To: design team
Subject: kick-off, FPV flying wing aircraft

We are starting an electric flying wing that its pilot flies by live video. The buyer is a hobby distributor who will sell it through model shops to private pilots and clubs. They drive to a field, fly alone and carry few tools. We plan 5,000 a year.

**Use.** One person throws it by hand. It lands on its belly on grass or gravel, outdoors in dry weather. People will pick it up by one wing. Span is at most 1.2 m. For the car, it comes apart by hand into pieces no longer than 700 mm. Nobody may be able to fit a wing and forget to connect its controls.

**Mass and flight.** Take-off mass is at most 1.5 kg with battery and both cameras. It must cruise for 0.45 h at about 80 W, be controllable up to 110 km/h and take a 6 g pull-up.

**What it carries.**
- The shops' standard 14.8 V, 3.3 Ah pack: 136 x 44 x 28 mm, 330 g.
- A recording camera, 38 x 38 mm across the front, 55 g.
- A flight camera, 19 mm square, with an M12 lens barrel.

Both cameras need a clear view ahead. The pack must stay put in a 50 g stop, fore or aft. Pilots swap cameras, so they must be able to trim the balance without adding weights.

**Faults and service.** If the motor's supply fails, the aircraft must still steer. The motor must be replaceable at the field with hand tools.

**Cost.** Factory cost is at most 95 euros without battery, cameras and radio, with tooling under 120,000 euros. Processes and suppliers are open.

Please come back with a layout, the load cases behind it and an honest list of what is still to be tested.

---

**What the brief comes down to**

Three load cases size the structure. In a 6 g pull-up each wing lifts 1.5 x 9.81 x 6 / 2 = 44 N; I use 45 N, acting 265 mm from the centre plane. Picked up by one tip, the aircraft hangs its 14.7 N on a 500 mm arm. In a 50 g stop the pack pushes with 0.33 x 9.81 x 50 = 162 N.

Mass is the tightest limit. The bought parts, pack and cameras included, come to about 650 g. That leaves 850 g for foam, wood, wiring and screws.

**Propeller behind, wings swept forward**

A propeller in the nose would turn in front of both cameras and meet the ground first. I put it at the tail, which leaves the nose to the cameras.

Tailless wings usually sweep back. For the same balance point that would move the wing root and its spar forward, toward the battery opening, which ends 262 mm from the nose. Swept forward, the spar crosses at 340 mm, behind the canopy opening. A forward-swept wing also tends to stall first at the root, so the elevons further out keep working in a slow launch. The price is less steadiness in yaw, so there is a fixed fin, and a wing that tends to twist up under load, so a pin behind the spar resists twist.

The span is 1000 mm. At the full 1.2 m, in proportion, the spar tube would grow from 600 to 720 mm and break the packing limit.

**One tube through the fuselage**

A one-piece wing cannot meet 700 mm, so the panels slide onto an 8 x 6 mm carbon tube. It is worst loaded at the fuselage's side plates, 44 mm out: 45 N x 221 mm = 9.9 N m. With a section modulus of 34 mm³ that gives 290 MPa, where carbon tube bears about 600 MPa in compression. A 6 x 4 tube would see about 585 MPa.

The lift acts about 21 mm ahead of the tube. That twist, 0.94 N m, goes into a 4 mm carbon pin 86 mm behind it, as 11 N.

A sprung nylon latch under each root stops the wing from sliding off. The servo's plug is fixed in the root rib and enters a hooded socket as the wing goes home, so there is no separate plug to forget.

**Foam that takes gravel**

A laid-up glass shell would be stiff, but it needs hours of handwork and cracks on stones. Expanded polypropylene (EPP), steam-moulded, comes out in one shot and springs back. At 5,000 a year its moulds should pay, and this choice does most for the cost aim.

I take a dense grade, about 150 g/L. A light grade would save mass, but it crushes at a fraction of the pressure. Under the pack, three ribs cross the keel. Between its windows the tray bears on them with about 900 mm² in all, so a 50 g belly landing puts 162 / 900 = 0.18 MPa on them. Held level by its tip, the wing sees 14.7 N x 300 mm = 4.4 N m just beyond the spar's end, growing to 14.7 N x 500 mm = 7.4 N m at the hand, which foam skins and one 3 mm carbon rod must carry.

The dense grade rules out solid wings and a solid fuselage. One wing panel encloses about 1.6 L, or 240 g. So each wing is cored from below, leaving a 5 mm upper skin and 5 mm ribs, and a glued foam cover closes it. The fuselage is two halves parted on the centre plane, with its large rooms cored to within 7 mm of the skin. The walls of these rooms have 2 degrees of draft.

**A plywood frame between the hard points**

Spar, pin, motor and pack all need something harder than foam. Two side plates, a battery tray, a deck and a motor mount, laser-cut from 2 and 3 mm plywood, tab together and are glued in. Laser cutting needs no tools, which helps the tooling budget.

**Elevons and their servos**

The elevons move together for pitch and against each other for roll. At 110 km/h the air pressure is 572 Pa. On an elevon of 0.0129 m² and 48 mm mean chord, with a hinge coefficient of 0.23, the moment is 0.08 N m.

A 9 g servo lasts at 0.07 N m and stalls at 0.21. Its 9 mm arm drives a 17 mm horn, so the elevon gets at least 0.07 x 17 / 9 = 0.13 N m lasting. The ratio is lowest near mid-travel and rises toward both ends.

A moulded foam web would be the cheapest hinge, but in this dense foam it would be stiff and load the servos. Four pinned nylon hinge points per side do the job. Servo and linkage sit on the wing's underside, beside a moulded skid that reaches about 7 mm lower than the horn.

**Motor, propeller and a current limit**

A 2216 outrunner drives a 9 x 5 inch propeller directly. Thrust presses its aluminium plate against the plywood mount, so the two M3 screws carry mainly torque: 0.29 N m over 44 mm, or 6.6 N each. The tail is open below the motor. With the propeller off and the leads unplugged through the belly hatch, motor and plate come out backwards.

On a full pack this pair would draw about 49 A at rest, while motor and speed controller are rated for 40 A. A smaller propeller would give less thrust for the same current. Instead the autopilot reads the current on the power board and holds it to 36 A. Thrust is then about 17 N by estimate, still above the weight. Without the 36 A limit, motor and speed controller can overheat and burn. So the factory loads it and locks it before the propeller goes on, and this is to be tried before release.

**Steering on its own fuse**

The power board taps a 2 A rail ahead of the motor's 40 A fuse. It feeds autopilot and video, and the autopilot's regulator feeds receiver, servos and cameras. Pack leads are 14 AWG with XT60 plugs. Camera leads run under the tray through a 20 mm gap in the keel ribs. Servo leads run through the wing's cells to the root plug.

**Battery, balance and air**

The pack lies on a hook-and-loop pad under two straps. It slides 40 mm, which moves the balance point by 40 x 330 / 1500 = 9 mm. A removable plywood bulkhead stops it short of the cameras. Air enters a 39 x 10 mm mouth in the canopy, passes pack, video transmitter and speed controller, and leaves through a 32 x 20 mm vent in the belly hatch and round the motor.

**Order of assembly**

Motor, boards, speed controller and video transmitter go onto the plywood frame on the bench. The frame, the nose plate and the leads go into one fuselage half, and the other half is glued on. Fin, magnets and latch catches follow, then the recording camera and bulkhead. The wings are built up separately and pushed on. The propeller goes on last.

**Check against the brief**

- Span at most 1.2 m: met, 1000 mm.
- Pieces at most 700 mm: met; the fuselage with its motor is 601 mm.
- Mass at most 1.5 kg: to be tested. The estimate is 1500 g, with no margin and nothing left for extra payload. If the first aircraft weighs more, its foam must be cored further.
- Hand launch: to be tested. With 0.227 m² and a lift coefficient of 1.0 it stalls at about 10.3 m/s, so it needs a firm throw, and power soon after it. A propeller that turned during the throw would pass the thrower's hand, so the autopilot senses the throw and holds the motor off for another 0.5 s. A 1 m swing up to 10.3 m/s takes 2 x 1 / 10.3 = 0.19 s of that; in the other 0.31 s the aircraft flies 3.2 m, which takes the propeller well past the hand. The factory loads and locks this hold too; the hold and the height it costs are to be tested before any sale.
- Belly landing on grass or gravel: missed for the propeller. An upright blade reaches more than 60 mm below the belly and there is no mechanical brake, so a landing can cost a propeller. It needs folding blades, and a speed controller set to brake them, before release; neither is in the model yet. Wear of the belly foam is to be tested.
- 0.45 h at 80 W: takes 36 of the pack's 49 Wh; the cruise power is to be tested.
- 110 km/h: met for servo torque; flutter to be tested. Whether the forward-swept wing twists up until it fails must first be worked out from its measured twist stiffness.
- 6 g: the spar tube has margin, at 290 of about 600 MPa, which its supplier must confirm; foam and glue lines to be tested.
- Lifting by one wing: bends the spar less than the pull-up does; latch and outer wing to be tested.
- Pack in a 50 g stop: with the pack fully aft, the pad still grips 27.9 cm² at 7 N/cm², or 195 N against 162 N. Its glue to tray and pack, and its grip once worn, are to be tested.
- Pack and cameras fit, with a clear view: met. The pack has 181 mm for its 136 mm and 40 mm of travel, the recording camera's seat is 38.1 mm square, the flight camera's at least 23 mm wide and 20 mm high, and no foam stands within 45 degrees of either lens's axis.
- Balance trim without weights: partly met. From its normal place the pack slides 25 mm aft or 15 mm forward, which makes up for a recording camera about 30 g heavier or 19 g lighter. With none fitted the trim is missed: the balance point stays about 6 mm too far aft. Must it fly that way? The buyer should say before release, as the pack would need room ahead for the other 36 g of the camera: 15 x 36 / 19 = 28 mm more. The camera's foam seat and the bulkhead stand there, so the nose would need a new layout.
- Controls connect with the wing: met. Once latched, the pins reach 3.6 mm into the plug, or 3.1 mm with the latch's play.
- Steering without motor power: missed. It steers with a blown motor fuse, but the pack's plug still feeds everything, so before release a small second battery must back up the autopilot's supply. Still to be worked out are its size and room, a switch-over that keeps the pack from charging it, and where its mass is saved. The model does not yet include this second battery or the extra 28 mm of room for the pack.
- Motor change at the field: met, with an 8 mm spanner and a 2.5 mm hexagon key.
- Cost: not costed. Moulded foam, laser-cut wood and die-cut sheet serve it, but quotes must still show 95 euros an aircraft and, with 13 foam pieces to mould, tooling under 120,000 euros.

Weak spots I accept:
- The air inlet lets rain in.
- The servos are glued in, so changing one means cutting it out.

design.py (build123d, millimetres) builds the pieces and their assembly, and ends with product, the parts list, where each made piece names the folder of its shop programs. Its other words: bodies: what moves as one, the first standing still; joins: how the copies of a body hold; joints: a tree, each at 0 in the pose drawn; holds_by: the pair that keeps a setting, or hand, or load; loose: taken away before the rest moves; loops: pins that close a linkage; cables: drawn only; order: each copy with the way it comes from, and how far; show: about six seconds of the product at work; stands: false if it is held, hung or bolted down; yearly: how many are made in a year; spec: the ratings, loads, sizes and flows of such a product; drives: what moves each axis; balances: it walks, flies, swims or balances. Part 1 of 3:

FILE: design.py
"""Rambler RS: a forward-swept FPV flying wing of moulded EPP. x: to its left tip, y: aft from the nose, z: up from the belly."""
import math
from bisect import bisect
from functools import cache
from itertools import accumulate

from build123d import *


DRAFT = 2  # on the walls of the foam mouldings
SHUT_OFF = 3  # on openings, where the mould's halves meet
GLUE = 0.1  # bond line in a pocket or slot
GATE_ROOM = 0.6  # in a pocket, for what is left of a moulding's gate
PLY = 2  # plywood frame and root ribs

# ---- Fuselage. Rows: y, half width, belly, crease, crown, fullness above and below the crease, lean above and below it
FUSELAGE = [
    (0, 10, 26, 65, 72, 2.6, 4, 1, 1), (3, 23, 24, 65, 76, 2.6, 4.5, 1, 1), (8, 37, 22, 65, 78, 2.6, 5, 3, 2),
    (17, 50, 19, 63, 81, 2.6, 5, 8, 4), (34, 57, 13, 60, 88, 2.6, 5, 12, 6), (64, 61, 5, 57, 96, 2.6, 4.8, 12, 8),
    (100, 63, 2, 57, 103, 2.5, 4.6, 10, 8), (150, 64, 2, 60, 107, 2.3, 4.5, 6, 6), (200, 64, 2, 63, 110, 2.3, 4, 2, 2),
    (250, 64, 4, 62, 110, 2.3, 3.7, 1, 1), (300, 63, 8, 60, 107, 2.3, 3.4, 1, 1), (340, 62, 10, 58, 105, 2.2, 3.4, 1, 1),
    (415, 58, 12, 55, 95, 2.2, 3.3, 2, 1), (500, 50, 20, 52, 84, 2.2, 3, 8, 1), (575, 43, 29, 48, 73, 2.1, 2.6, 18, 1)]
TAIL = 571
PANEL_DEPTH = 1.2
SHOULDER_PANEL = [(211, 79), (271, 81), (282, 86), (285, 94), (333, 92), (331, 88), (300, 84), (280, 76), (275, 56), (244, 45), (215, 26), (204, 26), (211, 50)]
CHEEK = [(60, 66), (198, 66), (192, 54), (179, 46), (141, 28), (110, 24), (60, 24)]
CHEEK_AT, CHEEK_LEAN = (64.4, 0, 60), 13
LEDGE = [(386, 52, 82), (446, 51, 72.5), (495, 49, 64), (536, 46.5, 59), (574, 44, 56)]  # y, side, top of the ledge over the wing root
PAD, PAD_HALF = [(291, 98), (294, 109), (328, 107.5), (332, 96)], 18  # flat seat ahead of the fin
AERIAL_SLOT, AERIAL_HALF = [(283, 76), (283, 115), (290, 115), (290, 76)], 2
WALL = 7  # of the fuselage, where it is cored
BAY_HALF, REAR_BAY_HALF, TAIL_BAY_HALF, SIDE_BAY_HALF, KEEL_HALF = 44, 35, 22, 55, 39
BAY = [(87, 23), (248, 23), (258, 17), (305, 17), (313, 30), (438, 30), (438, 75), (350, 83), (200, 81), (170, 72), (87, 72)]
CORES = [  # outline and half width of the rooms that reach to the wall
    ([(61, 5), (304, 5), (304, 26), (61, 26)], KEEL_HALF),  # under the tray, between its two ledges
    ([(98, 29), (256, 29), (256, 73), (240, 80), (200, 80), (170, 71), (98, 71)], SIDE_BAY_HALF),  # for wide packs and the receiver
    ([(270, 28), (306, 28), (314, 33), (327, 33), (327, 80), (270, 80)], SIDE_BAY_HALF),
    ([(295, 60), (528, 60), (528, 70.5), (338, 88), (319, 88), (317, 99), (295, 99)], 41),  # under the roof and the fin
    ([(442, 38), (534, 38), (534, 65), (442, 73)], SIDE_BAY_HALF)]
BEARER_Y, BEARER_T, BEARER_GAP = (118, 165, 212), 6, 20  # ribs across the keel carry the tray under the pack, clear of its straps; the cameras' leads pass in their gap
REAR_BAY = [(430, 31), (440, 31), (456, 37), (504, 37), (504, 69), (430, 74)]
TAIL_BAY = [(484, 36.5), (545.5, 36.5), (545.5, 67), (484, 69)]
TAIL_SIDE, TAIL_SIDE_HALF = [(480, 37.5), (546, 39), (546, 60), (480, 62)], 30  # room for the motor's leads and tee nuts
MOUTH, MOUTH_HALF = (75, 262), 40  # opening under the canopy
BELLY_MOUTH, BELLY_MOUTH_HALF = (334, 501), 32  # it bares the power board, the speed controller and their plugs
PEGS, PEG_D, PEG_L = [(48, 21), (42, 80), (326, 96), (534, 30)], 6, 5

# ---- Nose
NOSE_PLATE_Y, NOSE_PLATE_T = 17, 2
NOSE_RECESS = [(0, 28), (40, 30), (44.5, 36), (36, 65), (24, 66), (23.5, 72), (0, 73.5)]  # x, z
HD_SIZE, HD_DEPTH, HD_Z, HD_BEZEL, HD_LENS_D = 38, 36, 52, (32, 22), 16  # recording camera
HD_BEAD = 0.8  # a bead of foam above and below, which it snaps past
FPV_SIZE, FPV_DEPTH, FPV_AT, FPV_BARREL_D = 19, 16, (32.5, 41), 12  # flight camera, M12 x 0.5 lens barrel
CAMERA_DUCT, CAMERA_DUCT_HALF = [(33, 38), (61, 38), (61, 19), (68, 19), (68, 45), (33, 45)], 36  # takes both cameras' leads under the tray
STRAKE_FRONT, STRAKE_REAR = (56, 38, 44), (60, 102, 38)
STRAKE = [(0, 0), (30, 4), (56, 7.5), (62, 5.5), (63, 0)]

# ---- Canopy and belly hatch
FRONT_SILL, REAR_SILL, BELLY_SILLS, SEAM = 80, 89, (22, 30), 0.3
CANOPY_SEAT = [(52, 125), (55, 88), (61, 83), (74, FRONT_SILL), (163, FRONT_SILL), (188, REAR_SILL), (268, REAR_SILL), (276, 95), (278, 125)]
BELLY_SEAT = [(314, -8), (316, BELLY_SILLS[0]), (436, BELLY_SILLS[0]), (456, BELLY_SILLS[1]), (519, BELLY_SILLS[1]), (522, -8)]  # its step lets the hatch in one way only
HATCH = [(312, 51, 3, 25, 32, 2, 3.6, 1, 1), (326, 53, 0, 25, 32, 2, 3.4, 1, 1), (350, 53, 2, 25, 32, 2, 2.9, 1, 1),
         (400, 52, 8, 35, 50, 2, 2.9, 1, 1), (450, 55, 14, 54, 70, 2, 3.2, 1, 1), (490, 51, 18.5, 52, 70, 2, 3, 1, 1), (526, 47.5, 22.5, 51, 70, 2, 2.9, 1, 1)]
CANOPY_HOLLOWS = [((-34, 34, 82, 102), 90), ((-34, 34, 110, 170), 86), ((-34, 34, 155, 254), 96), ((-28, 28, 172, 222), 99.5)]  # x and y from and to, roof
HATCH_HOLLOWS, HATCH_FLOOR = [(-40, -9, 320, 335), (9, 40, 320, 335), (-26, 26, 342, 436), (-26, 26, 446, 493)], ((340, 7.2), (496, 25))  # the wall ahead of the last turns the air up to the speed controller
HATCH_VENT = (-16, 16, 472, 492)  # air outlet behind the speed controller's fins, and finger hold
LIP = 5  # depth of the hatches' locating lips
INLET_HALF, RAMP, INLET_LEDGE = 22.5, ((84, 101.5), (106, 95.5)), 3
INLET_LIP = [(150.2, 103), (151.5, 104.3), (154, 105), (163, 105.2)]  # rounded rear edge of the well
INLET_PLATE_FOOT, INLET_PLATE_SLOPE, INLET_PLATE_L = (118, 92), 15, 32
DUCT_FOOT, DUCT_REAR = (110, 84), 145  # the ramp dives under the plate's front edge, and leaves a mouth of 10 x 39
RAMP_GROOVES, RAMP_PITCH = 7, 5.5
TOP_PANEL = (24, (160, 103.6), (246, 109.2))  # half width, front and rear of its floor
GPS_PAD, GPS_MARKS = (36, 40, 187), (-9, 0, 9)  # width, length, middle; x of its grooves
PULL = [(0, 0), (17, 14), (35, 14), (37, 11), (37, 0)]
PULL_WINDOW = [(10, 3.5), (19.5, 10.5), (32, 10.5), (32, 3.5)]
PULL_AT, PULL_T, PULL_ROOT = (228, 110), 3, 8
MAGNET_D, MAGNET_T = 6, 3
CANOPY_MAGNET_X, CANOPY_MAGNET_Y, BELLY_MAGNET_Y = 45.5, (110, 235), (324, 509)

# ---- Fin. Rows: height up the fin, leading edge y and z, trailing edge y and z, half thickness
FIN = [(0, 338, 104.5, 558, 75, 12), (6, 356, 110.6, 551, 85, 8), (12, 373, 116.6, 546, 95, 6.2),
       (30, 426, 134.7, 546, 122, 5), (49, 482, 154, 547, 150, 4), (55, 500, 160, 542, 159, 3.2)]
FIN_FOIL = [(0, 0), (1, 0.3), (5, 0.58), (15, 0.85), (35, 1), (60, 0.95), (80, 0.76), (100, 0.48)]  # per cent of chord, share of the half thickness
FIN_FOOT = (93, 72.5)  # floor of its socket, front and rear
FIN_LINES = [(523, 160), (389, 109), (552, 104.5)]
FIN_FENCE_AT = (476, 136)

# ---- Wing. Rows: x, leading edge y and z, trailing edge y and z
HALF_SPAN, ROOT_X = 500, 70
WING = [(72, 283.6, 61, 568, 51.5), (491, 237.5, 69.3, 397.5, 66.6)]
AIRFOIL = [(0, 0, 0), (0.5, 1.3, -1), (2, 2.8, -1.9), (5, 4.6, -2.7), (10, 6.3, -3.3), (20, 7.8, -3.9), (30, 7.7, -4.2), (40, 6.6, -4.2),
           (50, 5, -4.1), (62, 3.1, -3.8), (76, 1.2, -2.9), (88, 0.2, -1.5), (100, 0, 0)]  # per cent of chord: place, top, bottom
TRAILING_EDGE = 3.2
KINK_X, ROOT_TRAIL = 112, 565  # the trailing edge turns forward of the propeller
STUB = [(38, 9), (50, 4.2), (60, 1.6), (ROOT_X, 0)]  # x, flare of the root fillet
TIP_T, TIP_EDGE = 13, 5
TIP_PLATE = [(229, 67), (235, 79), (250, 86), (273, 88.5), (298, 86), (324, 81), (350, 77), (378, 75.5), (397, 75), (404, 72), (406, 66),
             (402, 60), (392, 57), (374, 54.5), (340, 52), (295, 51), (258, 52.5), (240, 55.5), (232, 60)]
GUARD_X, GUARD_DEPTH, GUARD_T = (150, 450), 23, 0.35  # its corners are trimmed square
FENCE_L, FENCE_H, FENCE_T, FENCE_ROOT = 52, 15, 1.5, 4
FENCES = [(100, 334), (150, 376)]  # x, y of the front
AERIAL_GROOVE = (472, 272)  # on the left wing only
WING_RING, RING_D, RING_W, RING_DEPTH = (432, 300), 12, 1.4, 0.6  # moulded ring near each tip
JOINER_D, JOINER_L, JOINER_Y, JOINER_Z = 8, 600, 340, 68
SLEEVE_D, SLEEVE_BORE, SLEEVE_L = 9, 8.2, 228.4
SKIN, LAND, RIB = 5, 4, 5  # upper skin and cover, the cover's seat, ribs
COVER_AT, COVER_TIP, COVER_V, COVER_LOBE = 5, 482, -21, (-8, 6)  # its front in per cent of chord, its outer end, its rear edge from the hinge; u and v beside the elevon
WING_RIBS, SADDLE_L = (232, 303, 392), 60  # x of the outer ribs; the cover's ridge under the sleeve's outer end
PIN_D, PIN_X, PIN_Y, PIN_Z = 4, (38, 138), 426, 54
STIFFENER_D, STIFFENER_X, STIFFENER_AT = 3, (230, 470), 22
LEAD_Y, LEAD_Z, PLUG_IN = 372, 56, 6  # the servo's plug stands so far out of the root, and mates as the wing slides home
LATCH_Y, LATCH_Z, LATCH_W, LATCH_H, LATCH_L, CATCH_L, LATCH_T = 400, 45, 20, 7, 32, 16, 1.7
TONGUE_W, TONGUE_T, TONGUE_ROOT, TONGUE_LIFT, BARB, BARB_AT, BARB_PLAY = 11, 2.3, 23, 1.5, 1.5, -4, 0.5
LEAD_IN, PLY_PLAY = 0.5, 0.3  # on the ends of joiner and pins, and round them in the plywood

# ---- Elevon and its linkage, measured along the hinge (u), aft of it (v) and above it (w)
HINGE_AT, ELEVON_X, HINGE_TILT = 76, (182, 439), 3  # per cent of chord; x of its ends; rise of the lower skin there
HINGE_GAP, END_GAP, BEVEL = 2, 1.5, 25
HINGE_U, HINGE_W, POINT_D, POINT_L = (12, 78, 165, 252), 3.4, 2.5, 17
POINT_HOLE = (2.6, 18)  # diameter, depth from the hinge
ELEVON_ROD_D, ELEVON_ROD_V, ELEVON_ROD_W = 2, 21.5, 2.3
HORN_U, HORN_R, HORN_T, HORN_HOLE = 60, 17, 2.2, 1.8
HORN_FOOT, HORN_FOOT_W, HORN_TONGUE, HORN_TONGUE_H = (4, 32), 18, (7, 17), 5.5  # from and to along v
SERVO_V, SERVO_W, ARM_R, SERVO_SWING = -55, 7, 9, 45
SERVO_ISLAND = (18, 104, -78)  # u from and to, and v of the front of the solid foam round servo and skid
SKID_PLAN = [(-6, -82), (16, -82), (16, -11), (2, -7), (-6, -31)]  # x, y from the horn's root: it meets the ground before the linkage does
SKID_SIDE, SKID_DRAFT = [(-90, 8), (-90, 2), (-36, -24), (-12, -24), (0, -12), (0, 8)], 8  # y, z
ROD_D, ROD_THREAD, ROD_BEND, ROD_STEP, ROD_HOOK, CLEVIS_L, CLEVIS_GRIP = 1.4, 1.6, 2.8, 7, 6, 22, 7  # the Z bend hugs the servo's arm, so its hook stays off the case
SERVO_L, SERVO_T, SERVO_EARS, SERVO_UP, SERVO_DOWN, SERVO_AXIS = 22.8, 12.2, 32.3, 6.8, 15.9, 6.1  # 9 g class servo
SERVO_COLLAR, SPLINE_D, ARM_T, ARM_TOP = 4, 4.8, 1.5, 16.7

# ---- Propeller drive
THRUST_Z, MOTOR_Y, MOTOR_BAY_D = 52, 549, 32
MOTOR_PLATE, MOTOR_PLATE_T, EAR_X = [(9, 11.5), (27, 5.5)], 2, 22  # a quarter of its outline; its screws lie beside the bell
PLATE_VENT_D, PLATE_VENT_X = 5, 12.5
LEAD_NOTCH_D, LEAD_NOTCH_AT = 11, 14.5  # the motor's leads pass the plate there, clear of the bell's rim; one in each edge, so it fits either way up
PLATE_WAY = [(0, -15.5), (22, -15.5), (28.5, -7), (28.5, 7), (0, 15.5)]  # the plate leaves aft through it, with the motor
TAIL_OPENING, TAIL_OPENING_HALF = (551, 580, 15, 57), 30  # the tail is open under the motor, which turns in outside air
MOUNT_Y, MOUNT_T = MOTOR_Y - MOTOR_PLATE_T, 3
MOUNT = [(0, 32.5), (25, 34), (34, 42), (34, 56), (24, 68), (0, 68.5)]  # x, z
MOUNT_WINDOW = [(22, 37.5), (22, 43.5), (15, 46), (15, 56), (9, 63)]  # for the motor's screws, its leads and the cooling air
TEE_NUT_D, TEE_NUT_T, TEE_NUT_BARREL, TEE_NUT_H = 10, 1, 4, 3.5  # M3 tee nut; its barrel ends inside the wood, which the screw clamps
MOTOR_D, MOTOR_H, MOTOR_BASE, STATOR_D, STATOR_L, MOTOR_SHAFT = 27.9, 32, 3.5, 22, 16, 4  # 2216 outrunner
MOTOR_HOLES = [(8, 0), (0, 9.5), (-8, 0), (0, -9.5)]  # 16 x 19 cross, M3
MOTOR_CLOCK, STUD_D, STUD_L = 45, 5, 20
PROP_D, PROP_PITCH, HUB_D, HUB_L, BLADE_EDGE = 229, 127, 13, 11, 0.5  # 9 x 5 inch
PROP_BORE, PROP_TURN = 5.05, -2
BLADE = [(4, 10, 4.4, 0), (14, 11, 4, 0), (28, 14, 3.4, 0), (45, 17, 2.8, 0), (65, 18, 2.3, 0), (85, 15.5, 1.8, 0), (104, 10.5, 1.4, 0.5),
         (PROP_D / 2, 5, 1.1, 1)]  # radius, width, thickness, lead of the middle

# ---- Plywood frame and equipment
TRAY_Y, TRAY_Z = (72, 302), 22
BULKHEAD_Y, BULKHEAD_T, BULKHEAD_HALF, BULKHEAD_TOP, BULKHEAD_TAB, BULKHEAD_LAP = 78, 3, 39.5, 74.5, 40, 6.5  # stops the pack short of the cameras
DECK_Y, DECK_Z = 318, 61
SIDE_PLATE = [(262, 19), (302, 19), (311, 33), (435, 33), (435, 70), (350, 79), (262, 77)]
TAB, TRAY_TABS, DECK_TABS, MOUNT_TAB = 16, [282], [362, 408], (14, 20)
RIB_WINDOWS = [(298, 328, 55, 72), (350, 361, 53, 75), (384, 416, 57, 69), (436, 472, 48.5, 58.5)]  # y from and to, z from and to
STUB_CORES = (9, 20, 20, 16)  # depth of the pockets in the wing stub that face them
SIDE_WINDOWS = [(269, 326, 61, 72), (300, 358, 39, 55), (384, 418, 39, 55)]
TRAY_WINDOWS = [((32, 22), [(0, 101)]), ((32, 32), [(0, 240), (0, 279)]), ((14, 28), [(x, y) for x in (-29, 29) for y in (104, 165)]),
                ((14, 38), [(x, y) for x in (-29, 29) for y in (233, 277)])]  # size, places
DECK_WINDOWS = [((20, 22), [(0, y) for y in (336, 370)]), ((36, 30), [(0, 412)]), ((13, 48), [(x, y) for x in (-29, 29) for y in (348, 402)])]
BATTERY, BATTERY_Y = (44, 136, 28), 165  # it slides from 150 to 190, which moves the balance point by 9
BATTERY_PAD, STRAP_W, STRAP_T, STRAP_Y = (30, 100, 2), 20, 1.2, (135, 195)
STACK_Y, STACK_PITCH, SPACER_D, SPACER_L, NUT_H, BOARD_T = 370, 30.5, 6, 12, 2.4, 1.6  # autopilot's 30.5 mm square, M3
POWER_BOARD, AUTOPILOT = (44, 62), 38
POWER_PADS, WIRE_HOLE, LINK_X = (8, 26.5), 2.7, -21  # on the power board: its four heavy pads, and the mouth of the socket for the link to the autopilot
ESC, ESC_Y = (26, 54, 11), 463
BULLET_D, BULLET_L, BULLET_AT, BULLET_PITCH = 5, 10, (458, 42), 11  # 3.5 mm plugs in the motor's leads: y, z
VTX, VTX_AT = (30, 26, 8), (279, 44)  # y, z on the right side plate, in the air that leaves the battery bay
VIDEO_AERIAL, VIDEO_AERIAL_Z = (3.9, 6.6, 27), 80  # it stands in the slot in the roof
RECEIVER, RECEIVER_AT = (13, 22, 3), (128, 56)  # y, z on the right wall of the side bay
WHIP_D, WHIP_L, WHIP_AT = 2, 31, (182, 56)  # the receiver's two aerials, one on each wall and square to each other
XT60, XT60_POLE, XT60_AT = (8, 16, 16), 3.6, [(222, 62), (420, 27)]  # y, z of the pack's pair and the speed controller's; both hang on loose leads
PLUG, HOOD, HOOD_TAIL = (2.5, 14, 7.8), (10.6, 5.2), (8, 3)  # three poles at 2.54; the socket's guide hood, and its tail in the side plate
GH_PITCH, GH_H, GH_DEPTH, GH_IN, GH_OUT = 1.25, 4.2, 4.2, 3, 3  # JST GH plugs and sockets


# ======== Shapes that several pieces share ========

def eased(rows, at):
    """The row at that place, on curves that pass through the given rows and never overshoot them."""
    rates = [[(v - u) / (b[0] - a[0]) for u, v in zip(a, b)] for a, b in zip(rows, rows[1:])]
    slopes = [rates[0], *([2 * p * q / (p + q) if p * q > 0 else 0 for p, q in zip(a, b)] for a, b in zip(rates, rates[1:])), rates[-1]]
    k = min(max(bisect([r[0] for r in rows], at) - 1, 0), len(rows) - 2)
    h = rows[k + 1][0] - rows[k][0]
    t = (at - rows[k][0]) / h
    return [(1 + 2 * t) * (1 - t) ** 2 * a + t * (1 - t) ** 2 * h * p + t * t * (3 - 2 * t) * b + t * t * (t - 1) * h * q
            for a, b, p, q in zip(rows[k], rows[k + 1], slopes[k], slopes[k + 1])]


def outline(points, radius=0, plane=Plane.XY):
    """A polygon with round corners, facing along the plane's normal."""
    turn = sum(a[0] * b[1] - a[1] * b[0] for a, b in zip(points, [*points[1:], points[0]]))
    face = Face(Wire.make_polygon(points if turn > 0 else points[::-1]))
    return plane * (face.fillet_2d(radius, face.vertices()) if radius else face)


def oblong(u0, u1, v0, v1):
    return [(u0, v0), (u1, v0), (u1, v1), (u0, v1)]


def both_sides(half):
    """A whole outline from its half at x >= 0."""
    return [*half, *((-x, y) for x, y in half[::-1] if x)]


def drafted(points, plane, depth, draft=DRAFT, radius=0):
    """A prism on that outline, which narrows by the draft (or widens, if it is negative)."""
    face = outline(points, radius, plane)
    return Solid.extrude_taper(face, plane.z_dir * depth, draft) if draft else Solid.extrude(face, plane.z_dir * depth)


def block(x0, x1, y0, y1, z0, z1, frame=Plane.XY):
    return drafted(oblong(x0, x1, y0, y1), frame.offset(z0), z1 - z0, 0)


def rod(d, start, end):
    way = Vector(end) - Vector(start)
    return Solid.make_cylinder(d / 2, way.length, Plane(start, z_dir=way))


def along(start, end, up=(0, 0, 1)):
    """A frame at start, with x toward end and z as near to up as can be."""
    way = (Vector(end) - Vector(start)).normalized()
    return Plane(start, way, Vector(up) - way * way.dot(Vector(up)))


def groove(d, start, end, depth):
    """A round-bottomed groove for a rod, open downward."""
    r, frame = d / 2 + GLUE / 2, along(start, end)
    mouth = r + depth * math.tan(math.radians(SHUT_OFF))
    wire = Wire([Edge.make_three_point_arc((0, -r, 0), (0, 0, r), (0, r, 0)), *Wire.make_polygon([(0, r, 0), (0, mouth, -depth), (0, -mouth, -depth), (0, -r, 0)], False).edges()])
    return Solid.extrude(frame * Face(wire), Vector(end) - Vector(start))


def across(frame, symmetric_in):
    """The place on the right side for a piece that is symmetric along its own x, y or z."""
    flip = lambda v, axis="": Vector(-v.X, v.Y, v.Z) * (-1 if axis == symmetric_in else 1)
    return Plane(flip(frame.origin), flip(frame.x_dir, "x"), flip(frame.z_dir, "z"))


def hull_section(y, half, belly, crease, crown, full_above, full_below, lean_above, lean_below):
    """Two arcs that meet in the crease. Each has a slight ridge on the centre plane, which is the halves' draft."""
    edges = []
    for high, power, lean in ((crown - crease, full_above, lean_above), (belly - crease, full_below, lean_below)):
        fine = []
        for k in range(401):
            rise, out = math.sin(k * math.pi / 400) ** (2 / power) * (0 < k < 400), math.cos(k * math.pi / 400)
            x = (half - math.tan(math.radians(lean)) * abs(high) * rise) * math.copysign(abs(out) ** (2 / power), out)
            fine.append(Vector(x, y, crease + rise * (high - math.copysign(0.02 * x, high))))
        run = [0, *accumulate((b - a).length for a, b in zip(fine, fine[1:]))]
        spots = [(bisect(run, s := run[-1] * k / 20) - 1, s) for k in range(1, 20)]
        points = [fine[0], *(fine[i] + (fine[i + 1] - fine[i]) * ((s - run[i]) / (run[i + 1] - run[i])) for i, s in spots), fine[-1]]
        edges.append(Edge.make_spline(points, parameters=list(range(21))))
    return Wire(edges)


@cache
def fuselage_skin(inset=0, start=0, end=FUSELAGE[-1][0]):
    places = [0, 1.5, 3.5, 6, 9, 13, 18, 25, 34, 45, 58, 73, 90, *range(110, 560, 25), 555, FUSELAGE[-1][0]]
    rows = [eased(FUSELAGE, y) for y in places if start <= y <= end]
    return Solid.make_loft([hull_section(y, w - inset, b + inset, c, t - inset, *rest) for y, w, b, c, t, *rest in rows])


def seat(points, gap=0):
    """The room of a hatch, right across the fuselage; its sills fall away from the centre by one degree."""
    middle = outline(points, 0, Plane.YZ).outer_wire()
    wires = [middle.offset_2d(abs(x) * math.tan(math.radians(1)) - gap, Kind.INTERSECTION).moved(Pos(x, 0, 0)) if x or gap else middle for x in (-80, 0, 80)]
    return Solid.make_loft(wires, ruled=True)


def sill(height, x):
    return height - x * math.tan(math.radians(1))


def wing_row(x):
    return [a + (b - a) * (x - WING[0][0]) / (WING[1][0] - WING[0][0]) for a, b in zip(*WING)]


def foil_point(row, percent, side, flare=0):
    """A point of the section in that row: side 1 on top, -1 below, 0 on the chord."""
    x, y0, z0, y1, z1 = row
    _, top, bottom = eased([(math.sqrt(s), a, b) for s, a, b in AIRFOIL], math.sqrt(percent))
    s = percent / 100
    height = {1: top, 0: 0, -1: bottom}[side] * (y1 - y0) / 100 + side * (s * TRAILING_EDGE / 2 + flare * min(1, 5 * math.sqrt(s)) * (1 - 0.85 * s))
    return Vector(x, y0 + s * (y1 - y0) - 1.5 * flare * (1 - s), z0 + s * (z1 - z0) + height)


def wing_point(x, percent, side):
    return foil_point(wing_row(x), percent, side)


def wing_skin_at(x, y, side):
    _, y0, _, y1, _ = wing_row(x)
    return wing_point(x, 100 * (y - y0) / (y1 - y0), side)


def foil(row, flare=0):
    places = [(s, 1) for s, *_ in AIRFOIL[::-1]] + [(s, -1) for s, *_ in AIRFOIL[1:]]
    curve = Edge.make_spline([foil_point(row, s, side, flare) for s, side in places], parameters=[10 - side * math.sqrt(s) for s, side in places])
    return Wire([curve, Edge.make_line(curve @ 1, curve @ 0)])


@cache
def wing_skin():
    return Solid.make_loft([foil(row) for row in WING], ruled=True)


def below_skin(side, rise):
    """All that lies below the wing's upper (1) or lower (-1) skin, once that is raised by rise."""
    places, wires = [s for s, *_ in AIRFOIL[2:-1]], []
    for x in (20, HALF_SPAN + 40):
        curve = Edge.make_spline([wing_point(x, s, side) + Vector(0, 0, rise) for s in places], parameters=[math.sqrt(s) for s in places])
        front, rear = (curve @ 0) - Vector(0, 150, 0), (curve @ 1) + Vector(0, 250, 0)
        wires.append(Wire([curve, *Wire.make_polygon([curve @ 1, rear, (x, rear.Y, -20), (x, front.Y, -20), front, curve @ 0], False).edges()]))
    return Solid.make_loft(wires, ruled=True)


def root_trim():
    """What lies behind the trailing edge between the root and the kink."""
    kink, root = wing_point(KINK_X, 100, 0), Vector(ROOT_X, ROOT_TRAIL)
    a, b = root + (root - kink) * 0.2, kink + (kink - root) * 0.2
    return drafted([(a.X, a.Y), (b.X, b.Y), (b.X, a.Y + 20), (a.X, a.Y + 20)], Plane.XY.offset(30), 50, 0)


# Frames on the left side
HINGE_ENDS = [wing_point(x, HINGE_AT, -1) + Vector(0, 0, 0.5) for x in ELEVON_X]
ELEVON_L = (HINGE_ENDS[1] - HINGE_ENDS[0]).length
HINGE = along(*HINGE_ENDS, up=(0, -math.sin(math.radians(HINGE_TILT)), math.cos(math.radians(HINGE_TILT))))
on_hinge = lambda u, v, w: HINGE.from_local_coords((u, v, w))
HINGE_PIVOT = on_hinge(HORN_U, 0, HINGE_W)
HINGE_POINTS = [Plane(on_hinge(u, 0, HINGE_W), HINGE.x_dir, HINGE.z_dir) for u in HINGE_U]
SERVO_U = HORN_U - ROD_STEP / 2 - ARM_TOP + ARM_T / 2
SERVO = Plane(on_hinge(SERVO_U, SERVO_V, SERVO_W), -HINGE.y_dir, HINGE.x_dir)
ARM_PIN, HORN_PIN = on_hinge(HORN_U, SERVO_V, SERVO_W - ARM_R), on_hinge(HORN_U, 0, HINGE_W - HORN_R)
LINK_L = (HORN_PIN - ARM_PIN).length
LINK = along(ARM_PIN, HORN_PIN, HINGE.x_dir)
HORN = Plane(on_hinge(HORN_U, 0, 0), HINGE.y_dir, HINGE.x_dir)
LATCH = Plane((ROOT_X, LATCH_Y, LATCH_Z))
GUARD = along(*(wing_point(x, 0, 0) for x in GUARD_X), up=(0, -1, 0)).offset(-GUARD_DEPTH)
GUARD_L = (wing_point(GUARD_X[1], 0, 0) - wing_point(GUARD_X[0], 0, 0)).length
WING_FENCES = [along(wing_skin_at(x, y, 1), wing_skin_at(x, y + FENCE_L, 1), (1, 0, 0)) for x, y in FENCES]
FIN_FENCE = Plane((FENCE_ROOT + GLUE / 2, *FIN_FENCE_AT), (0, 1, 0), (0, 0, -1))
STRAKE_FRAME = along(STRAKE_FRONT, STRAKE_REAR, (0, 0, -1))
STIFFENER_ENDS = [wing_point(x, STIFFENER_AT, -1) + Vector(0, 0, SKIN + 2) for x in STIFFENER_X]
ELEVON_ROD_ENDS = [on_hinge(u, ELEVON_ROD_V, ELEVON_ROD_W) for u in (8, ELEVON_L - 8)]
INLET = along((0, *INLET_PLATE_FOOT), (1, *INLET_PLATE_FOOT), (0, -math.sin(math.radians(INLET_PLATE_SLOPE)), math.cos(math.radians(INLET_PLATE_SLOPE))))
MOTOR = Plane((0, MOTOR_Y, THRUST_Z), (1, 0, 0), (0, 1, 0))
MOTOR_BOLTS = [Vector(*p).rotate(Axis.Z, MOTOR_CLOCK) for p in MOTOR_HOLES]
CANOPY_MAGNETS = [(CANOPY_MAGNET_X, y, sill(z, CANOPY_MAGNET_X)) for y, z in zip(CANOPY_MAGNET_Y, (FRONT_SILL, REAR_SILL))]
BELLY_MAGNETS = list(zip(BELLY_MAGNET_Y, BELLY_SILLS))
STACK_HOLES = [(i * STACK_PITCH / 2, j * STACK_PITCH / 2) for i in (-1, 1) for j in (-1, 1)]


def fence_slot(frame, length=FENCE_L):
    return block(-GLUE, length + GLUE, -FENCE_ROOT, 10, -FENCE_T / 2 - GLUE / 2, FENCE_T / 2 + GLUE / 2, frame)


def fin_section(row, inset=0):
    _, y0, z0, y1, z1, half = row
    places = [(s, t) for s, t in FIN_FOIL[::-1]] + [(s, -t) for s, t in FIN_FOIL[1:]]
    points = [(t * (half - inset), y0 + (y1 - y0) * s / 100, z0 + (z1 - z0) * s / 100) for s, t in places]
    curve = Edge.make_spline(points, parameters=[10 - math.copysign(math.sqrt(s), t) for s, t in places])
    return Wire([curve, Edge.make_line(curve @ 1, curve @ 0)])


def fin_foot(grow=0, rise=0):
    """The fin's outline, straight down from its base to the floor of the socket."""
    low0, low1 = FIN_FOOT
    _, y0, z0, y1, z1, half = FIN[0]
    return Solid.make_loft([fin_section((0, y0 - grow, a, y1 + grow, b, half), -grow) for a, b in ((low0, low1), (z0 + rise, z1 + rise))], ruled=True)


# ======== Foam ========

@cache
def fuselage_outside():
    """The left half, with all that the mould's cavity forms."""
    _, y0, z0, _, z1 = wing_row(ROOT_X)
    with BuildPart() as panel:
        add(drafted(SHOULDER_PANEL, Plane.YZ.offset(35), 40, 0))
        add(fuselage_skin(PANEL_DEPTH, 150, 400), mode=Mode.SUBTRACT)
    with BuildPart() as half:
        add(fuselage_skin())
        add(block(0, 90, -10, 600, -10, 130), mode=Mode.INTERSECT)
        add(panel.part, mode=Mode.SUBTRACT)
        cheek = Plane(CHEEK_AT, (0, 1, 0), Vector(1, 0, 0).rotate(Axis.Y, CHEEK_LEAN))
        add(drafted([(y, z - CHEEK_AT[2]) for y, z in CHEEK], cheek, 8, -50), mode=Mode.SUBTRACT)
        add(Solid.make_loft([Wire.make_polygon([(25, y, z + 0.2 * (x - 25)), (x, y, z), (x + 1, y, z - 12), (25, y, z - 13)]) for y, x, z in LEDGE]))
        add(Solid.make_loft([foil((x, y0, z0, ROOT_TRAIL + 0.3 * (ROOT_X - x), z1), flare) for x, flare in STUB]))  # wing stub
        add(drafted(PAD, Plane.YZ, PAD_HALF))
        add(drafted([(0, TAIL), (100, TAIL - 1.7), (100, 620), (-5, 620), (-5, TAIL)], Plane.XY, 120, 0), mode=Mode.SUBTRACT)
        add([seat(CANOPY_SEAT), seat(BELLY_SEAT)], mode=Mode.SUBTRACT)
        add(fence_slot(STRAKE_FRAME, STRAKE[-1][0]), mode=Mode.SUBTRACT)
        for d, y, z in ((JOINER_D + 0.2, JOINER_Y, JOINER_Z), (PIN_D + 0.2, PIN_Y, PIN_Z)):
            add(rod(d, (BAY_HALF - 2, y, z), (ROOT_X + 1, y, z)), mode=Mode.SUBTRACT)
        add(block(BAY_HALF - 2, ROOT_X + 1, *(LEAD_Y + k * (HOOD[0] / 2 + GLUE) for k in (-1, 1)), *(LEAD_Z + k * (HOOD[1] / 2 + GLUE) for k in (-1, 1))), mode=Mode.SUBTRACT)
        add([drafted(oblong(*window), Plane.YZ.offset(ROOT_X - depth), depth + 1, -1, 4) for window, depth in zip(RIB_WINDOWS, STUB_CORES)], mode=Mode.SUBTRACT)
        add(block(-CATCH_L, 5, -LATCH_W / 2 - GLUE, LATCH_W / 2 + GLUE, -12, LATCH_H, LATCH), mode=Mode.SUBTRACT)  # the catch stops on its bottom
        add(block(-CATCH_L - GATE_ROOM, 0, -3, 3, -12, 3, LATCH), mode=Mode.SUBTRACT)
    return half.part


@cache
def fuselage_rooms():
    """All that opens to the centre plane, which the mould's core forms.."""
    side = Plane.YZ.offset(-1)
    room = lambda points, half, radius=4, draft=DRAFT: drafted(points, side, half + 1, draft, radius)
    front = lambda half, y0, y1: drafted([(-1, half[0][1]), *half[1:-1], (-1, half[-1][1])], Plane.XZ.offset(-y1), y1 - y0, 0)
    back, hd, fpv = NOSE_PLATE_Y + NOSE_PLATE_T, HD_SIZE / 2 + GLUE / 2, FPV_SIZE / 2 + 1.5
    with BuildPart() as rooms:
        add([room(points, half) for points, half in CORES])
        add(fuselage_skin(WALL, 50, 560), mode=Mode.INTERSECT)
        add([drafted(oblong(y - BEARER_T / 2, y + BEARER_T / 2, 0, TRAY_Z + PLY), Plane.YZ.offset(BEARER_GAP / 2), KEEL_HALF, -DRAFT) for y in BEARER_Y], mode=Mode.SUBTRACT)
        add([room(BAY, BAY_HALF), room(REAR_BAY, REAR_BAY_HALF), room(TAIL_BAY, TAIL_BAY_HALF, 1.2), room(TAIL_SIDE, TAIL_SIDE_HALF, 1.2)])
        add(room(oblong(TRAY_Y[0] - 0.5, SIDE_PLATE[0][0], TRAY_Z - 0.4, TRAY_Z + 6), BAY_HALF, 0, 0.5))  # ledge for the tray
        add(room(oblong(BULKHEAD_Y, BULKHEAD_Y + BULKHEAD_T + GLUE, TRAY_Z + 3, FRONT_SILL), BULKHEAD_HALF + 0.3, 0, 0))  # groove for the bulkhead
        add(room(oblong(BULKHEAD_Y + 1, BAY[0][0] + 8, TRAY_Z + 4, FRONT_SILL - 1), BULKHEAD_HALF - BULKHEAD_LAP, 0))
        add([room(oblong(*MOUTH, 66, 112), MOUTH_HALF, 1, SHUT_OFF), room(oblong(*BELLY_MOUTH, 12, 46), BELLY_MOUTH_HALF, 4, SHUT_OFF), room(AERIAL_SLOT, AERIAL_HALF, 0)])
        add(front(NOSE_RECESS, -6, back))
        rear = back + HD_DEPTH + GLUE
        wall = [(back - 3, hd), (rear, hd), (rear + 0.5, hd - HD_BEAD), (rear + 2, hd - HD_BEAD), (rear + 5, hd), (BULKHEAD_Y + 2, hd)]
        add(room([*((y, HD_Z - z) for y, z in wall), *((y, HD_Z + z) for y, z in wall[::-1])], hd, 0, 0))
        add(room(oblong(back - 1.8, back + FPV_DEPTH + 2, FPV_AT[1] - fpv, FPV_AT[1] + fpv), FPV_AT[0] + fpv - 1, 0, 1))  # it ends short of the other camera's floor and bead
        add(room(CAMERA_DUCT, CAMERA_DUCT_HALF, 0, 1))
        add(front([(x + GLUE * bool(x), z + math.copysign(GLUE, z - THRUST_Z)) for x, z in MOUNT], MOUNT_Y - MOUNT_T - GLUE, MOUNT_Y + GLUE))
        add([rod(MOTOR_BAY_D, (0, MOUNT_Y - 1, THRUST_Z), (0, TAIL + 5, THRUST_Z)), front([(x, THRUST_Z + z) for x, z in PLATE_WAY], MOUNT_Y - 1, TAIL + 5)])
        add(room(oblong(*TAIL_OPENING), TAIL_OPENING_HALF, 0, SHUT_OFF))
        add(fin_foot(GLUE, 8))
        end, half = FIN[0][3], FIN[0][5] * FIN_FOIL[-1][1]
        add(drafted([(-1, end - 1), (half, end - 1), (half, end + 2 * GLUE), (-1, end + 0.7)], Plane.XY.offset(FIN_FOOT[1]), 8, 0))  # draft at the socket's rear end
        for x, y, z in CANOPY_MAGNETS:
            r = MAGNET_D / 2 + GLUE / 2
            flare = (x + 1) * math.tan(math.radians(SHUT_OFF))
            with BuildPart(mode=Mode.PRIVATE) as pocket:  # open to the mouth, so that the core draws out of it
                with BuildSketch(Plane.XY.offset(z - MAGNET_T)):
                    with BuildLine():
                        Polyline((x, y + r), (-1, y + r + flare), (-1, y - r - flare), (x, y - r))
                        ThreePointArc((x, y - r), (x + r, y), (x, y + r))
                    make_face()
                extrude(amount=12, dir=(0, 0, 1))
                add(drafted([(-1, z - 5), (x + r + 1, z - 5), (x + r + 1, z + 1), (-1, z + 1.5 + flare)], Plane.XZ.offset(-y - 10), 20, 0), mode=Mode.INTERSECT)
            add(pocket.part)
        add([rod(MAGNET_D + GLUE, (0, y, z - 3), (0, y, z + MAGNET_T)) for y, z in BELLY_MAGNETS])
    return rooms.part


def pegs(way, play=0):
    return [Solid.make_cone(PEG_D / 2 + play, PEG_D / 2 + play - 0.4, PEG_L + 1 + 3 * play, Plane((-way, y, z), z_dir=(way, 0, 0))) for y, z in PEGS]


@cache
def fuselage_half():
    with BuildPart() as half:
        add(fuselage_outside())
        add(fuselage_rooms(), mode=Mode.SUBTRACT)
    return half.part


def make_left_fuselage_half():
    with BuildPart() as half:
        add(fuselage_half())
        add(pegs(-1))
    return half.part


def make_right_fuselage_half():
    with BuildPart() as half:
        add(fuselage_half())
        add(pegs(1, GLUE), mode=Mode.SUBTRACT)
    return mirror(half.part, Plane.YZ)


def canopy_lip():
    """It follows both sills."""
    down, sills = Plane((0, 0, REAR_SILL + 4), (1, 0, 0), (0, 0, -1)), CANOPY_SEAT[3:7]
    with BuildPart() as lip:
        add(drafted(oblong(0.3 - MOUTH_HALF, MOUTH_HALF - 0.3, 2.2 - MOUTH[1], -2.2 - MOUTH[0]), down, 30, DRAFT, 6))
        add(drafted([*((y, z - LIP) for y, z in sills), *((y, z + 2) for y, z in sills[::-1])], Plane.YZ.offset(-60), 120, 0), mode=Mode.INTERSECT)
    return lip.part


def canopy_hollows():
    return [drafted(oblong(*plan), Plane.XY.offset(roof - 30), 30, SHUT_OFF, 7) for plan, roof in CANOPY_HOLLOWS]


def canopy_inlet():
    """The well that lets air in: a ramp, the duct that it leads into, and a sloping seat for the inlet plate, which is the duct's roof."""
    (y0, z0), (y1, z1) = RAMP
    foot, head = (INLET.from_local_coords((0, v, 0)) for v in (-1, INLET_PLATE_L + 0.3))
    half, rear = INLET_HALF - INLET_LEDGE, INLET_LIP[-1][0]
    with BuildPart() as well:
        add(drafted([(y0, z0), (y1, z1), (foot.Y, foot.Z), (head.Y, head.Z), *INLET_LIP, (rear, 116), (y0, 116)], Plane.YZ.offset(-30), 60, 0))
        add(drafted(oblong(-INLET_HALF, INLET_HALF, y0 - 5, rear + 8), Plane.XY.offset(88), 30, -6), mode=Mode.INTERSECT)
        add(drafted([(y1 - 0.5, z1 + 0.8), DUCT_FOOT, (DUCT_FOOT[0] + 2, 74), (DUCT_REAR, 74), (DUCT_REAR + 1, 104), (y1 - 0.5, 104)], Plane.YZ.offset(-half), 2 * half, 0))
        for k in range(RAMP_GROOVES):
            x = (k - (RAMP_GROOVES - 1) / 2) * RAMP_PITCH
            add(rod(3, (x, y0, z0 + 0.4), (x, y1 + 3, z1 - 0.7)))
    return well.part


def canopy_magnet_seats():
    return [rod(MAGNET_D + GLUE, (k * x, y, z - 1), (k * x, y, z + MAGNET_T)) for x, y, z in CANOPY_MAGNETS for k in (-1, 1)]


def make_canopy():
    half, (y0, z0), (y1, z1) = TOP_PANEL
    floor = along((0, y0, z0), (1, y0, z0), (0, z0 - z1, y1 - y0))
    with BuildPart() as panel:
        add(drafted(oblong(-half, half, 0, y1 - y0), floor, 8, -25))
        pad = floor.shift_origin(floor.from_local_coords((0, GPS_PAD[2] - y0, 0)))
        add(drafted(oblong(-GPS_PAD[0] / 2, GPS_PAD[0] / 2, -GPS_PAD[1] / 2, GPS_PAD[1] / 2), pad.offset(-0.5), 2, 20), mode=Mode.SUBTRACT)
        add([block(x - 0.7, x + 0.7, -12, 14, 0.7, 3, pad) for x in GPS_MARKS])
    with BuildPart() as canopy:
        add(fuselage_skin())
        add(seat(CANOPY_SEAT, SEAM), mode=Mode.INTERSECT)
        add(canopy_lip())
        for room in (*canopy_hollows(), canopy_inlet(), panel.part):
            add(room, mode=Mode.SUBTRACT)
        add(block(-PULL_T / 2 - GLUE / 2, PULL_T / 2 + GLUE / 2, PULL_AT[0] - GLUE, PULL_AT[0] + PULL[-1][0] + GLUE, PULL_AT[1] - PULL_ROOT - GATE_ROOM, 120), mode=Mode.SUBTRACT)
        add(canopy_magnet_seats(), mode=Mode.SUBTRACT)
    return canopy.part


def hatch_lip():
    """It follows both sills."""
    (y0, z0), (y1, z1) = BELLY_SEAT[2:4]
    plan = lambda front, rear: oblong(0.3 - BELLY_MOUTH_HALF, BELLY_MOUTH_HALF - 0.3, front, rear)
    return [drafted(plan(BELLY_MOUTH[0] + 2, y1), Plane.XY.offset(z0 - 2), LIP + 2, DRAFT, 6), drafted(plan(y0 + 3, BELLY_MOUTH[1] - 2), Plane.XY.offset(z1 - LIP + 1), 2 * LIP - 1, DRAFT, 6)]


def hatch_vent():
    return drafted(oblong(*HATCH_VENT), Plane.XY.offset(12), 30, -SHUT_OFF, 4)


def hatch_hollows():
    (y0, z0), (y1, z1) = HATCH_FLOOR
    with BuildPart() as hollows:
        add([drafted(oblong(left, right, -rear, -front), Plane((0, 0, 40), (1, 0, 0), (0, 0, -1)), 35, DRAFT, 6) for left, right, front, rear in HATCH_HOLLOWS])
        add(drafted([(BELLY_SEAT[0][0], z0 + 6), (y0 - 3, z0 + 6), (y0, z0), (y1, z1), (y1, 45), (BELLY_SEAT[0][0], 45)], Plane.YZ.offset(-45), 90, 0), mode=Mode.INTERSECT)
    return hollows.solids()


def hatch_magnet_seats():
    return [rod(MAGNET_D + GLUE, (0, y, z - MAGNET_T), (0, y, z + 1)) for y, z in BELLY_MAGNETS]


def make_belly_hatch():
    with BuildPart() as hatch:
        add(Solid.make_loft([hull_section(*eased(HATCH, y)) for y in (312, 318, 326, 336, 350, *range(366, 527, 16))]))
        add(seat(BELLY_SEAT, SEAM), mode=Mode.INTERSECT)
        add(hatch_lip())
        add(hatch_hollows(), mode=Mode.SUBTRACT)
        add(hatch_vent(), mode=Mode.SUBTRACT)
        add(hatch_magnet_seats(), mode=Mode.SUBTRACT)
    return hatch.part


def make_fin():
    rows = [eased(FIN, h) for h in (FIN[-1][0] * k / 22 for k in range(23))]
    with BuildPart() as lines:
        with BuildSketch(Plane.YZ):
            add(outline(FIN_LINES + [(560, 104.3), (560, 165)]))
            add(outline([(y + dy, z + dz) for (y, z), (dy, dz) in zip(FIN_LINES, ((3.4, 0), (6, 1), (0, 1.2)))] + [(565, 105.3), (565, 170)]), mode=Mode.SUBTRACT)
        extrude(amount=12, both=True)
        add(Solid.make_loft([fin_section((h, y0 + 2, z0, y1 + 1.5, z1, t), 0.7) for h, y0, z0, y1, z1, t in rows[:-1] + [(55, 505, 162, 541, 161, 3.1)]]), mode=Mode.SUBTRACT)
    with BuildPart() as fin:
        add(Solid.make_loft([fin_section(row) for row in rows]))
        add(fin_foot())
        add(lines.part, mode=Mode.SUBTRACT)
        add(block(-GLUE, FENCE_L + GLUE, -14, 10, -FENCE_T / 2 - GLUE / 2, FENCE_T / 2 + GLUE / 2, FIN_FENCE), mode=Mode.SUBTRACT)
    return fin.part


def elevon_cutout():
    return drafted(oblong(0, ELEVON_L, 0.2 - HINGE_GAP / 2, 90), HINGE.offset(-2), 25, -2 * SHUT_OFF)


def hinge_holes(way):
    """Drilled after moulding, into the wing (-1) or the elevon (1).."""
    return [rod(POINT_HOLE[0], frame.origin, frame.origin + frame.y_dir * way * POINT_HOLE[1]) for frame in HINGE_POINTS]


def servo_pocket():
    """Room for the case, its lugs, its lead and the swing of arm and pushrod.."""
    u = lambda z: SERVO_U + z
    v = lambda x: SERVO_V - x
    front, rear, ear = SERVO_AXIS + 0.2, SERVO_AXIS - SERVO_L - 0.2, (SERVO_EARS - SERVO_L) / 2
    shape = [(-SERVO_DOWN - 0.2, rear), (-0.3, rear), (-0.3, rear - ear), (2.8, rear - ear), (2.8, rear), (ARM_TOP + 5.5, rear), (ARM_TOP + 5.5, 14.5),
             (8.5, 14.5), (8.5, front), (2.8, front), (2.8, front + ear), (-0.3, front + ear), (-0.3, front), (-7, front), (-7, 14.5), (-SERVO_DOWN - 0.2, 14.5)]
    roof = Plane(on_hinge(0, 0, SERVO_W + SERVO_T / 2), HINGE.x_dir, -HINGE.z_dir)
    return drafted([(u(z), -v(x)) for z, x in shape], roof, 18, -4)


ROOT_PLUG = Plane((ROOT_X - PLUG_IN, LEAD_Y, LEAD_Z))
LEAD_WAY = [ROOT_PLUG.origin + Vector(PLUG[1] - 1, 0, 0), SERVO.from_local_coords((11.5, 0, -SERVO_DOWN + 1))]


def cover_prism(inset):
    """The spar cover's outline, with notches round the servo's island and the latch. It narrows upward by the draft."""
    x, (u0, u1, v), latch_x, latch_half = ROOT_X - 10, SERVO_ISLAND, ROOT_X + LATCH_L + LAND, LATCH_W / 2 + LAND
    rear_at = lambda x, v: on_hinge((x - on_hinge(0, v, 0).X) / HINGE.x_dir.X, v, 0)
    corners = [wing_point(x, COVER_AT, 0), wing_point(COVER_TIP, COVER_AT, 0), rear_at(COVER_TIP, COVER_V),
               on_hinge(u1, COVER_V, 0), on_hinge(u1, v, 0), on_hinge(u0, v, 0), on_hinge(u0, COVER_V, 0),
               on_hinge(COVER_LOBE[0], COVER_V, 0), on_hinge(*COVER_LOBE, 0), rear_at(x, COVER_LOBE[1])]
    plan = outline([*((p.X, p.Y) for p in corners), (x, LATCH_Y + latch_half), (latch_x, LATCH_Y + latch_half), (latch_x, LATCH_Y - latch_half), (x, LATCH_Y - latch_half)])
    return Solid.make_loft([plan.outer_wire().offset_2d(-inset - (z - 38) * math.tan(math.radians(DRAFT)), Kind.INTERSECTION).moved(Pos(0, 0, z)) for z in (40, 90)], ruled=True)


@cache
def wing_cores():
    """The cover's seat, and the cells between the ribs above it.."""
    root, (inner_x, _), (outer_x, _) = ROOT_X + PLY, *FENCES
    rib = lambda x0, y0, x1, y1, width: drafted(oblong(0, math.hypot(x1 - x0, y1 - y0), -width / 2, width / 2), along((x0, y0, 38), (x1, y1, 38)), 56, -1)
    (x0, y0, _), (x1, y1, _) = STIFFENER_ENDS
    with BuildPart() as recess:
        add(cover_prism(0))
        add(below_skin(-1, SKIN), mode=Mode.INTERSECT)
    with BuildPart() as cells:
        add(cover_prism(LAND))
        for wall in (rib(root - 10, 250, root - 10, 520, 2 * (RIB + 10)), *(rib(x, 220, x, 480, RIB) for x in WING_RIBS),
                     rib(inner_x, JOINER_Y - 12, inner_x, LATCH_Y, RIB + FENCE_T), rib(outer_x, 250, outer_x, 520, RIB + FENCE_T),
                     rib(root, JOINER_Y, root + SLEEVE_L + RIB, JOINER_Y, SLEEVE_D + 2 * LAND), rib(root, PIN_Y, outer_x, PIN_Y, PIN_D + 2 * LAND - 1),
                     rib(root, LEAD_Y + 4, inner_x, LEAD_Y + 4, 24), rib(root, LATCH_Y + 15, root + LATCH_L + LAND + 1, LATCH_Y + 15, 16),
                     rib(x0 - RIB, y0 + 1, x1 + 2 * RIB, y1 - 2, STIFFENER_D + 2 * LAND - 2)):
            add(wall, mode=Mode.SUBTRACT)
        add(below_skin(1, -SKIN), mode=Mode.INTERSECT)
    return [recess.part, cells.part]

def wing_underside():
    """All that the lower half of the mould forms in the wing.."""
    root, down = ROOT_X + PLY, lambda z: Plane((0, 0, z), (1, 0, 0), (0, 0, -1))
    pocket = lambda x1, y, width, roof: drafted(oblong(ROOT_X - 12, x1, -y - width / 2, -y + width / 2), down(roof), roof - 35, -SHUT_OFF)
    return [*wing_cores(), servo_pocket(),
            groove(SLEEVE_D, (ROOT_X - 12, JOINER_Y, JOINER_Z), (root + SLEEVE_L + GLUE, JOINER_Y, JOINER_Z), 22),
            groove(PIN_D, (ROOT_X - 12, PIN_Y, PIN_Z), (PIN_X[1] + GLUE, PIN_Y, PIN_Z), 12),
            groove(STIFFENER_D, *STIFFENER_ENDS, 5),
            pocket(ROOT_PLUG.origin.X + PLUG[1], LEAD_Y, PLUG[2] + GLUE, LEAD_Z + PLUG[0] / 2),  # its end takes the push of mating
            groove(5, *LEAD_WAY, 14),
            pocket(ROOT_X + LATCH_L, LATCH_Y, LATCH_W, LATCH_Z + LATCH_H),  # the latch stops on its end
            pocket(ROOT_X + LATCH_L + GATE_ROOM, LATCH_Y, 6, LATCH_Z + LATCH_H - 2)]


@cache
def wing_outside(aerial_groove=False):
    """The left wing with its skid, and all that the upper half of the mould forms."""
    horn, ring = on_hinge(HORN_U, 0, 0), wing_skin_at(*WING_RING, 1)
    with BuildPart() as skid:
        add(drafted([(x, -y) for x, y in SKID_PLAN], Plane(horn + Vector(0, 0, 3), (1, 0, 0), (0, 0, -1)), 29, SKID_DRAFT))
        add(drafted(SKID_SIDE, Plane(horn - Vector(20, 0, 0), (0, 1, 0), (1, 0, 0)), 50, 0, 3), mode=Mode.INTERSECT)
    with BuildPart() as mark:
        with BuildSketch(Plane(ring, z_dir=wing_skin().faces().sort_by(SortBy.AREA)[-1].normal_at(ring)).offset(-RING_DEPTH)):
            Circle(RING_D / 2)
            Circle(RING_D / 2 - RING_W, mode=Mode.SUBTRACT)
        extrude(amount=2, taper=-15)
    with BuildPart() as wing:
        add(wing_skin())
        add(skid.part)
        add([root_trim(), elevon_cutout(), mark.part], mode=Mode.SUBTRACT)
        add([fence_slot(frame) for frame in WING_FENCES], mode=Mode.SUBTRACT)
        if aerial_groove:
            add(rod(2, wing_skin_at(*AERIAL_GROOVE, 1), wing_skin_at(WING[1][0] + 1, AERIAL_GROOVE[1] - 2, 1)), mode=Mode.SUBTRACT)
    return wing.part


def wing_panel(aerial_groove):
    with BuildPart() as wing:
        add(wing_outside(aerial_groove))
        for room in wing_underside():
            add(room, mode=Mode.SUBTRACT)
        add(hinge_holes(-1), mode=Mode.SUBTRACT)
    return wing.part


def make_left_wing():
    return wing_panel(True)


def make_right_wing():
    return mirror(wing_panel(False), Plane.YZ)


def elevon_underside():
    """Seats for stiffener and horn.."""
    return [groove(ELEVON_ROD_D, *ELEVON_ROD_ENDS, 5),
            block(HORN_U - HORN_FOOT_W / 2 - 0.5, HORN_U + HORN_FOOT_W / 2 + 0.5, -2, HORN_FOOT[1] + 0.3, -4, 1.2, HINGE),
            block(HORN_U - HORN_T / 2 - GLUE, HORN_U + HORN_T / 2 + GLUE, HORN_TONGUE[0] - 0.2, HORN_TONGUE[1] + 0.2, 0, HORN_TONGUE_H + GATE_ROOM, HINGE)]


@cache
def elevon_moulding():
    side = lambda u: Plane(on_hinge(u, 0, 0), HINGE.y_dir, HINGE.x_dir)
    nose, rise = HINGE_GAP / 2, 20
    with BuildPart() as elevon:
        add(wing_skin())
        add(drafted([(nose, -3), (85, -3), (85, rise), (nose + (rise - 1) * math.tan(math.radians(BEVEL)), rise), (nose, 1)], side(END_GAP / 2), ELEVON_L - END_GAP, 0), mode=Mode.INTERSECT)
        for room in elevon_underside():
            add(room, mode=Mode.SUBTRACT)
    return elevon.part


@cache
def make_left_elevon():
    with BuildPart() as elevon:
        add(elevon_moulding())
        add(hinge_holes(1), mode=Mode.SUBTRACT)
    return elevon.part


def make_right_elevon():
    return mirror(make_left_elevon(), Plane.YZ)


@cache
def make_left_tip_plate():
    with BuildPart() as plate:
        with BuildSketch(Plane.YZ.offset(HALF_SPAN - TIP_T)):
            with BuildLine():
                Spline(*TIP_PLATE[::-1], periodic=True)
            make_face()
        extrude(amount=TIP_T, dir=(1, 0, 0))
        fillet([e for f in plate.faces().filter_by(Axis.X) for e in f.edges()], TIP_EDGE)
        add(Solid.make_loft([foil(wing_row(x), GLUE + (WING[1][0] - x) / 20) for x in (HALF_SPAN - TIP_T - 1, WING[1][0])], ruled=True), mode=Mode.SUBTRACT)  # socket
    return plate.part


def make_right_tip_plate():
    return mirror(make_left_tip_plate(), Plane.YZ)


@cache
def make_left_spar_cover():
    """Closes the wing's cells from below."""
    root, top = ROOT_X + PLY, JOINER_Z - SLEEVE_D / 2
    end = root + SLEEVE_L - 0.5
    with BuildPart() as cover:
        add(cover_prism(GLUE))
        add(block(root + GLUE, HALF_SPAN, 200, 600, 0, 100), mode=Mode.INTERSECT)
        add(below_skin(-1, SKIN), mode=Mode.INTERSECT)
        add(drafted(oblong(end - SADDLE_L, end, -JOINER_Y - SLEEVE_D / 2 - 0.2, -JOINER_Y + SLEEVE_D / 2 + 0.2), Plane((0, 0, top), (1, 0, 0), (0, 0, -1)), 14, -SHUT_OFF))
        add(wing_skin(), mode=Mode.INTERSECT)
    return cover.part


def make_right_spar_cover():
    return mirror(make_left_spar_cover(), Plane.YZ)


# ======== Plastics ========

def guard_skin(out):
    """The wing's nose, grown by out, in the guard's frame."""
    wires = []
    for x in (GUARD_X[0] - 30, GUARD_X[1] + 30):
        curve = foil(wing_row(x)).edges().sort_by(SortBy.LENGTH)[-1]
        nose = curve.param_at_point(wing_point(x, 0, 0))
        places = [nose + math.copysign(abs(k / 10) ** 1.5, k) * 1.7 * GUARD_DEPTH / curve.length for k in range(-10, 11)]
        way = math.copysign(1, (curve % nose).Z)
        points = [GUARD.to_local_coords(curve @ u + (curve % u).cross(Vector(1, 0, 0)) * -way * out) for u in places]
        edge = Edge.make_spline(points, parameters=[math.copysign(abs(k / 10) ** 1.5, k) for k in range(-10, 11)])
        wires.append(Wire([edge, Edge.make_line(points[-1], points[0])]))
    return Solid.make_loft(wires, ruled=True)


@cache
def make_left_edge_guard():
    with BuildPart() as guard:
        add(guard_skin(GUARD_T + GLUE / 2))
        add(block(0, GUARD_L, -40, 40, 0, 40), mode=Mode.INTERSECT)
        add(guard_skin(GLUE / 2), mode=Mode.SUBTRACT)
    return guard.part


def make_right_edge_guard():
    return mirror(make_left_edge_guard(), Plane.YZ)


def make_fence():
    with BuildPart() as fence:
        with BuildSketch(Plane.XY.offset(-FENCE_T / 2)):
            with BuildLine():
                Polyline((0, 0), (0, -FENCE_ROOT), (FENCE_L, -FENCE_ROOT), (FENCE_L, 0), (FENCE_L - 3.5, FENCE_H))
                ThreePointArc((FENCE_L - 3.5, FENCE_H), (FENCE_L * 0.4, FENCE_H * 0.76), (0, 0))
            make_face()
            fillet(vertices().sort_by(Axis.Y)[-1], 2)
        extrude(amount=FENCE_T, dir=(0, 0, 1))
    return fence.part


def make_strake():
    with BuildPart() as strake:
        with BuildSketch(Plane.XY.offset(-FENCE_T / 2)):
            add(outline([*STRAKE, (STRAKE[-1][0], -FENCE_ROOT), (0, -FENCE_ROOT)], 1))
        extrude(amount=FENCE_T)
    return strake.part


def make_canopy_pull():
    with BuildPart() as pull:
        with BuildSketch(Plane.XY.offset(-PULL_T / 2)):
            add(outline([*PULL, (PULL[-1][0], -PULL_ROOT), (0, -PULL_ROOT)], 1.5))
            add(outline(PULL_WINDOW, 1), mode=Mode.SUBTRACT)
        extrude(amount=PULL_T)
    return pull.part


def make_nose_plate():
    with BuildPart() as plate:
        with BuildSketch():
            add(outline(both_sides(NOSE_RECESS), 1))
            offset(amount=-0.3)
            with Locations((0, HD_Z)):
                RectangleRounded(HD_BEZEL[0] + 0.6, HD_BEZEL[1] + 0.6, 3, mode=Mode.SUBTRACT)
            with Locations(FPV_AT):
                Circle(FPV_BARREL_D / 2 + 0.15, mode=Mode.SUBTRACT)
        extrude(amount=NOSE_PLATE_T)
    return plate.part
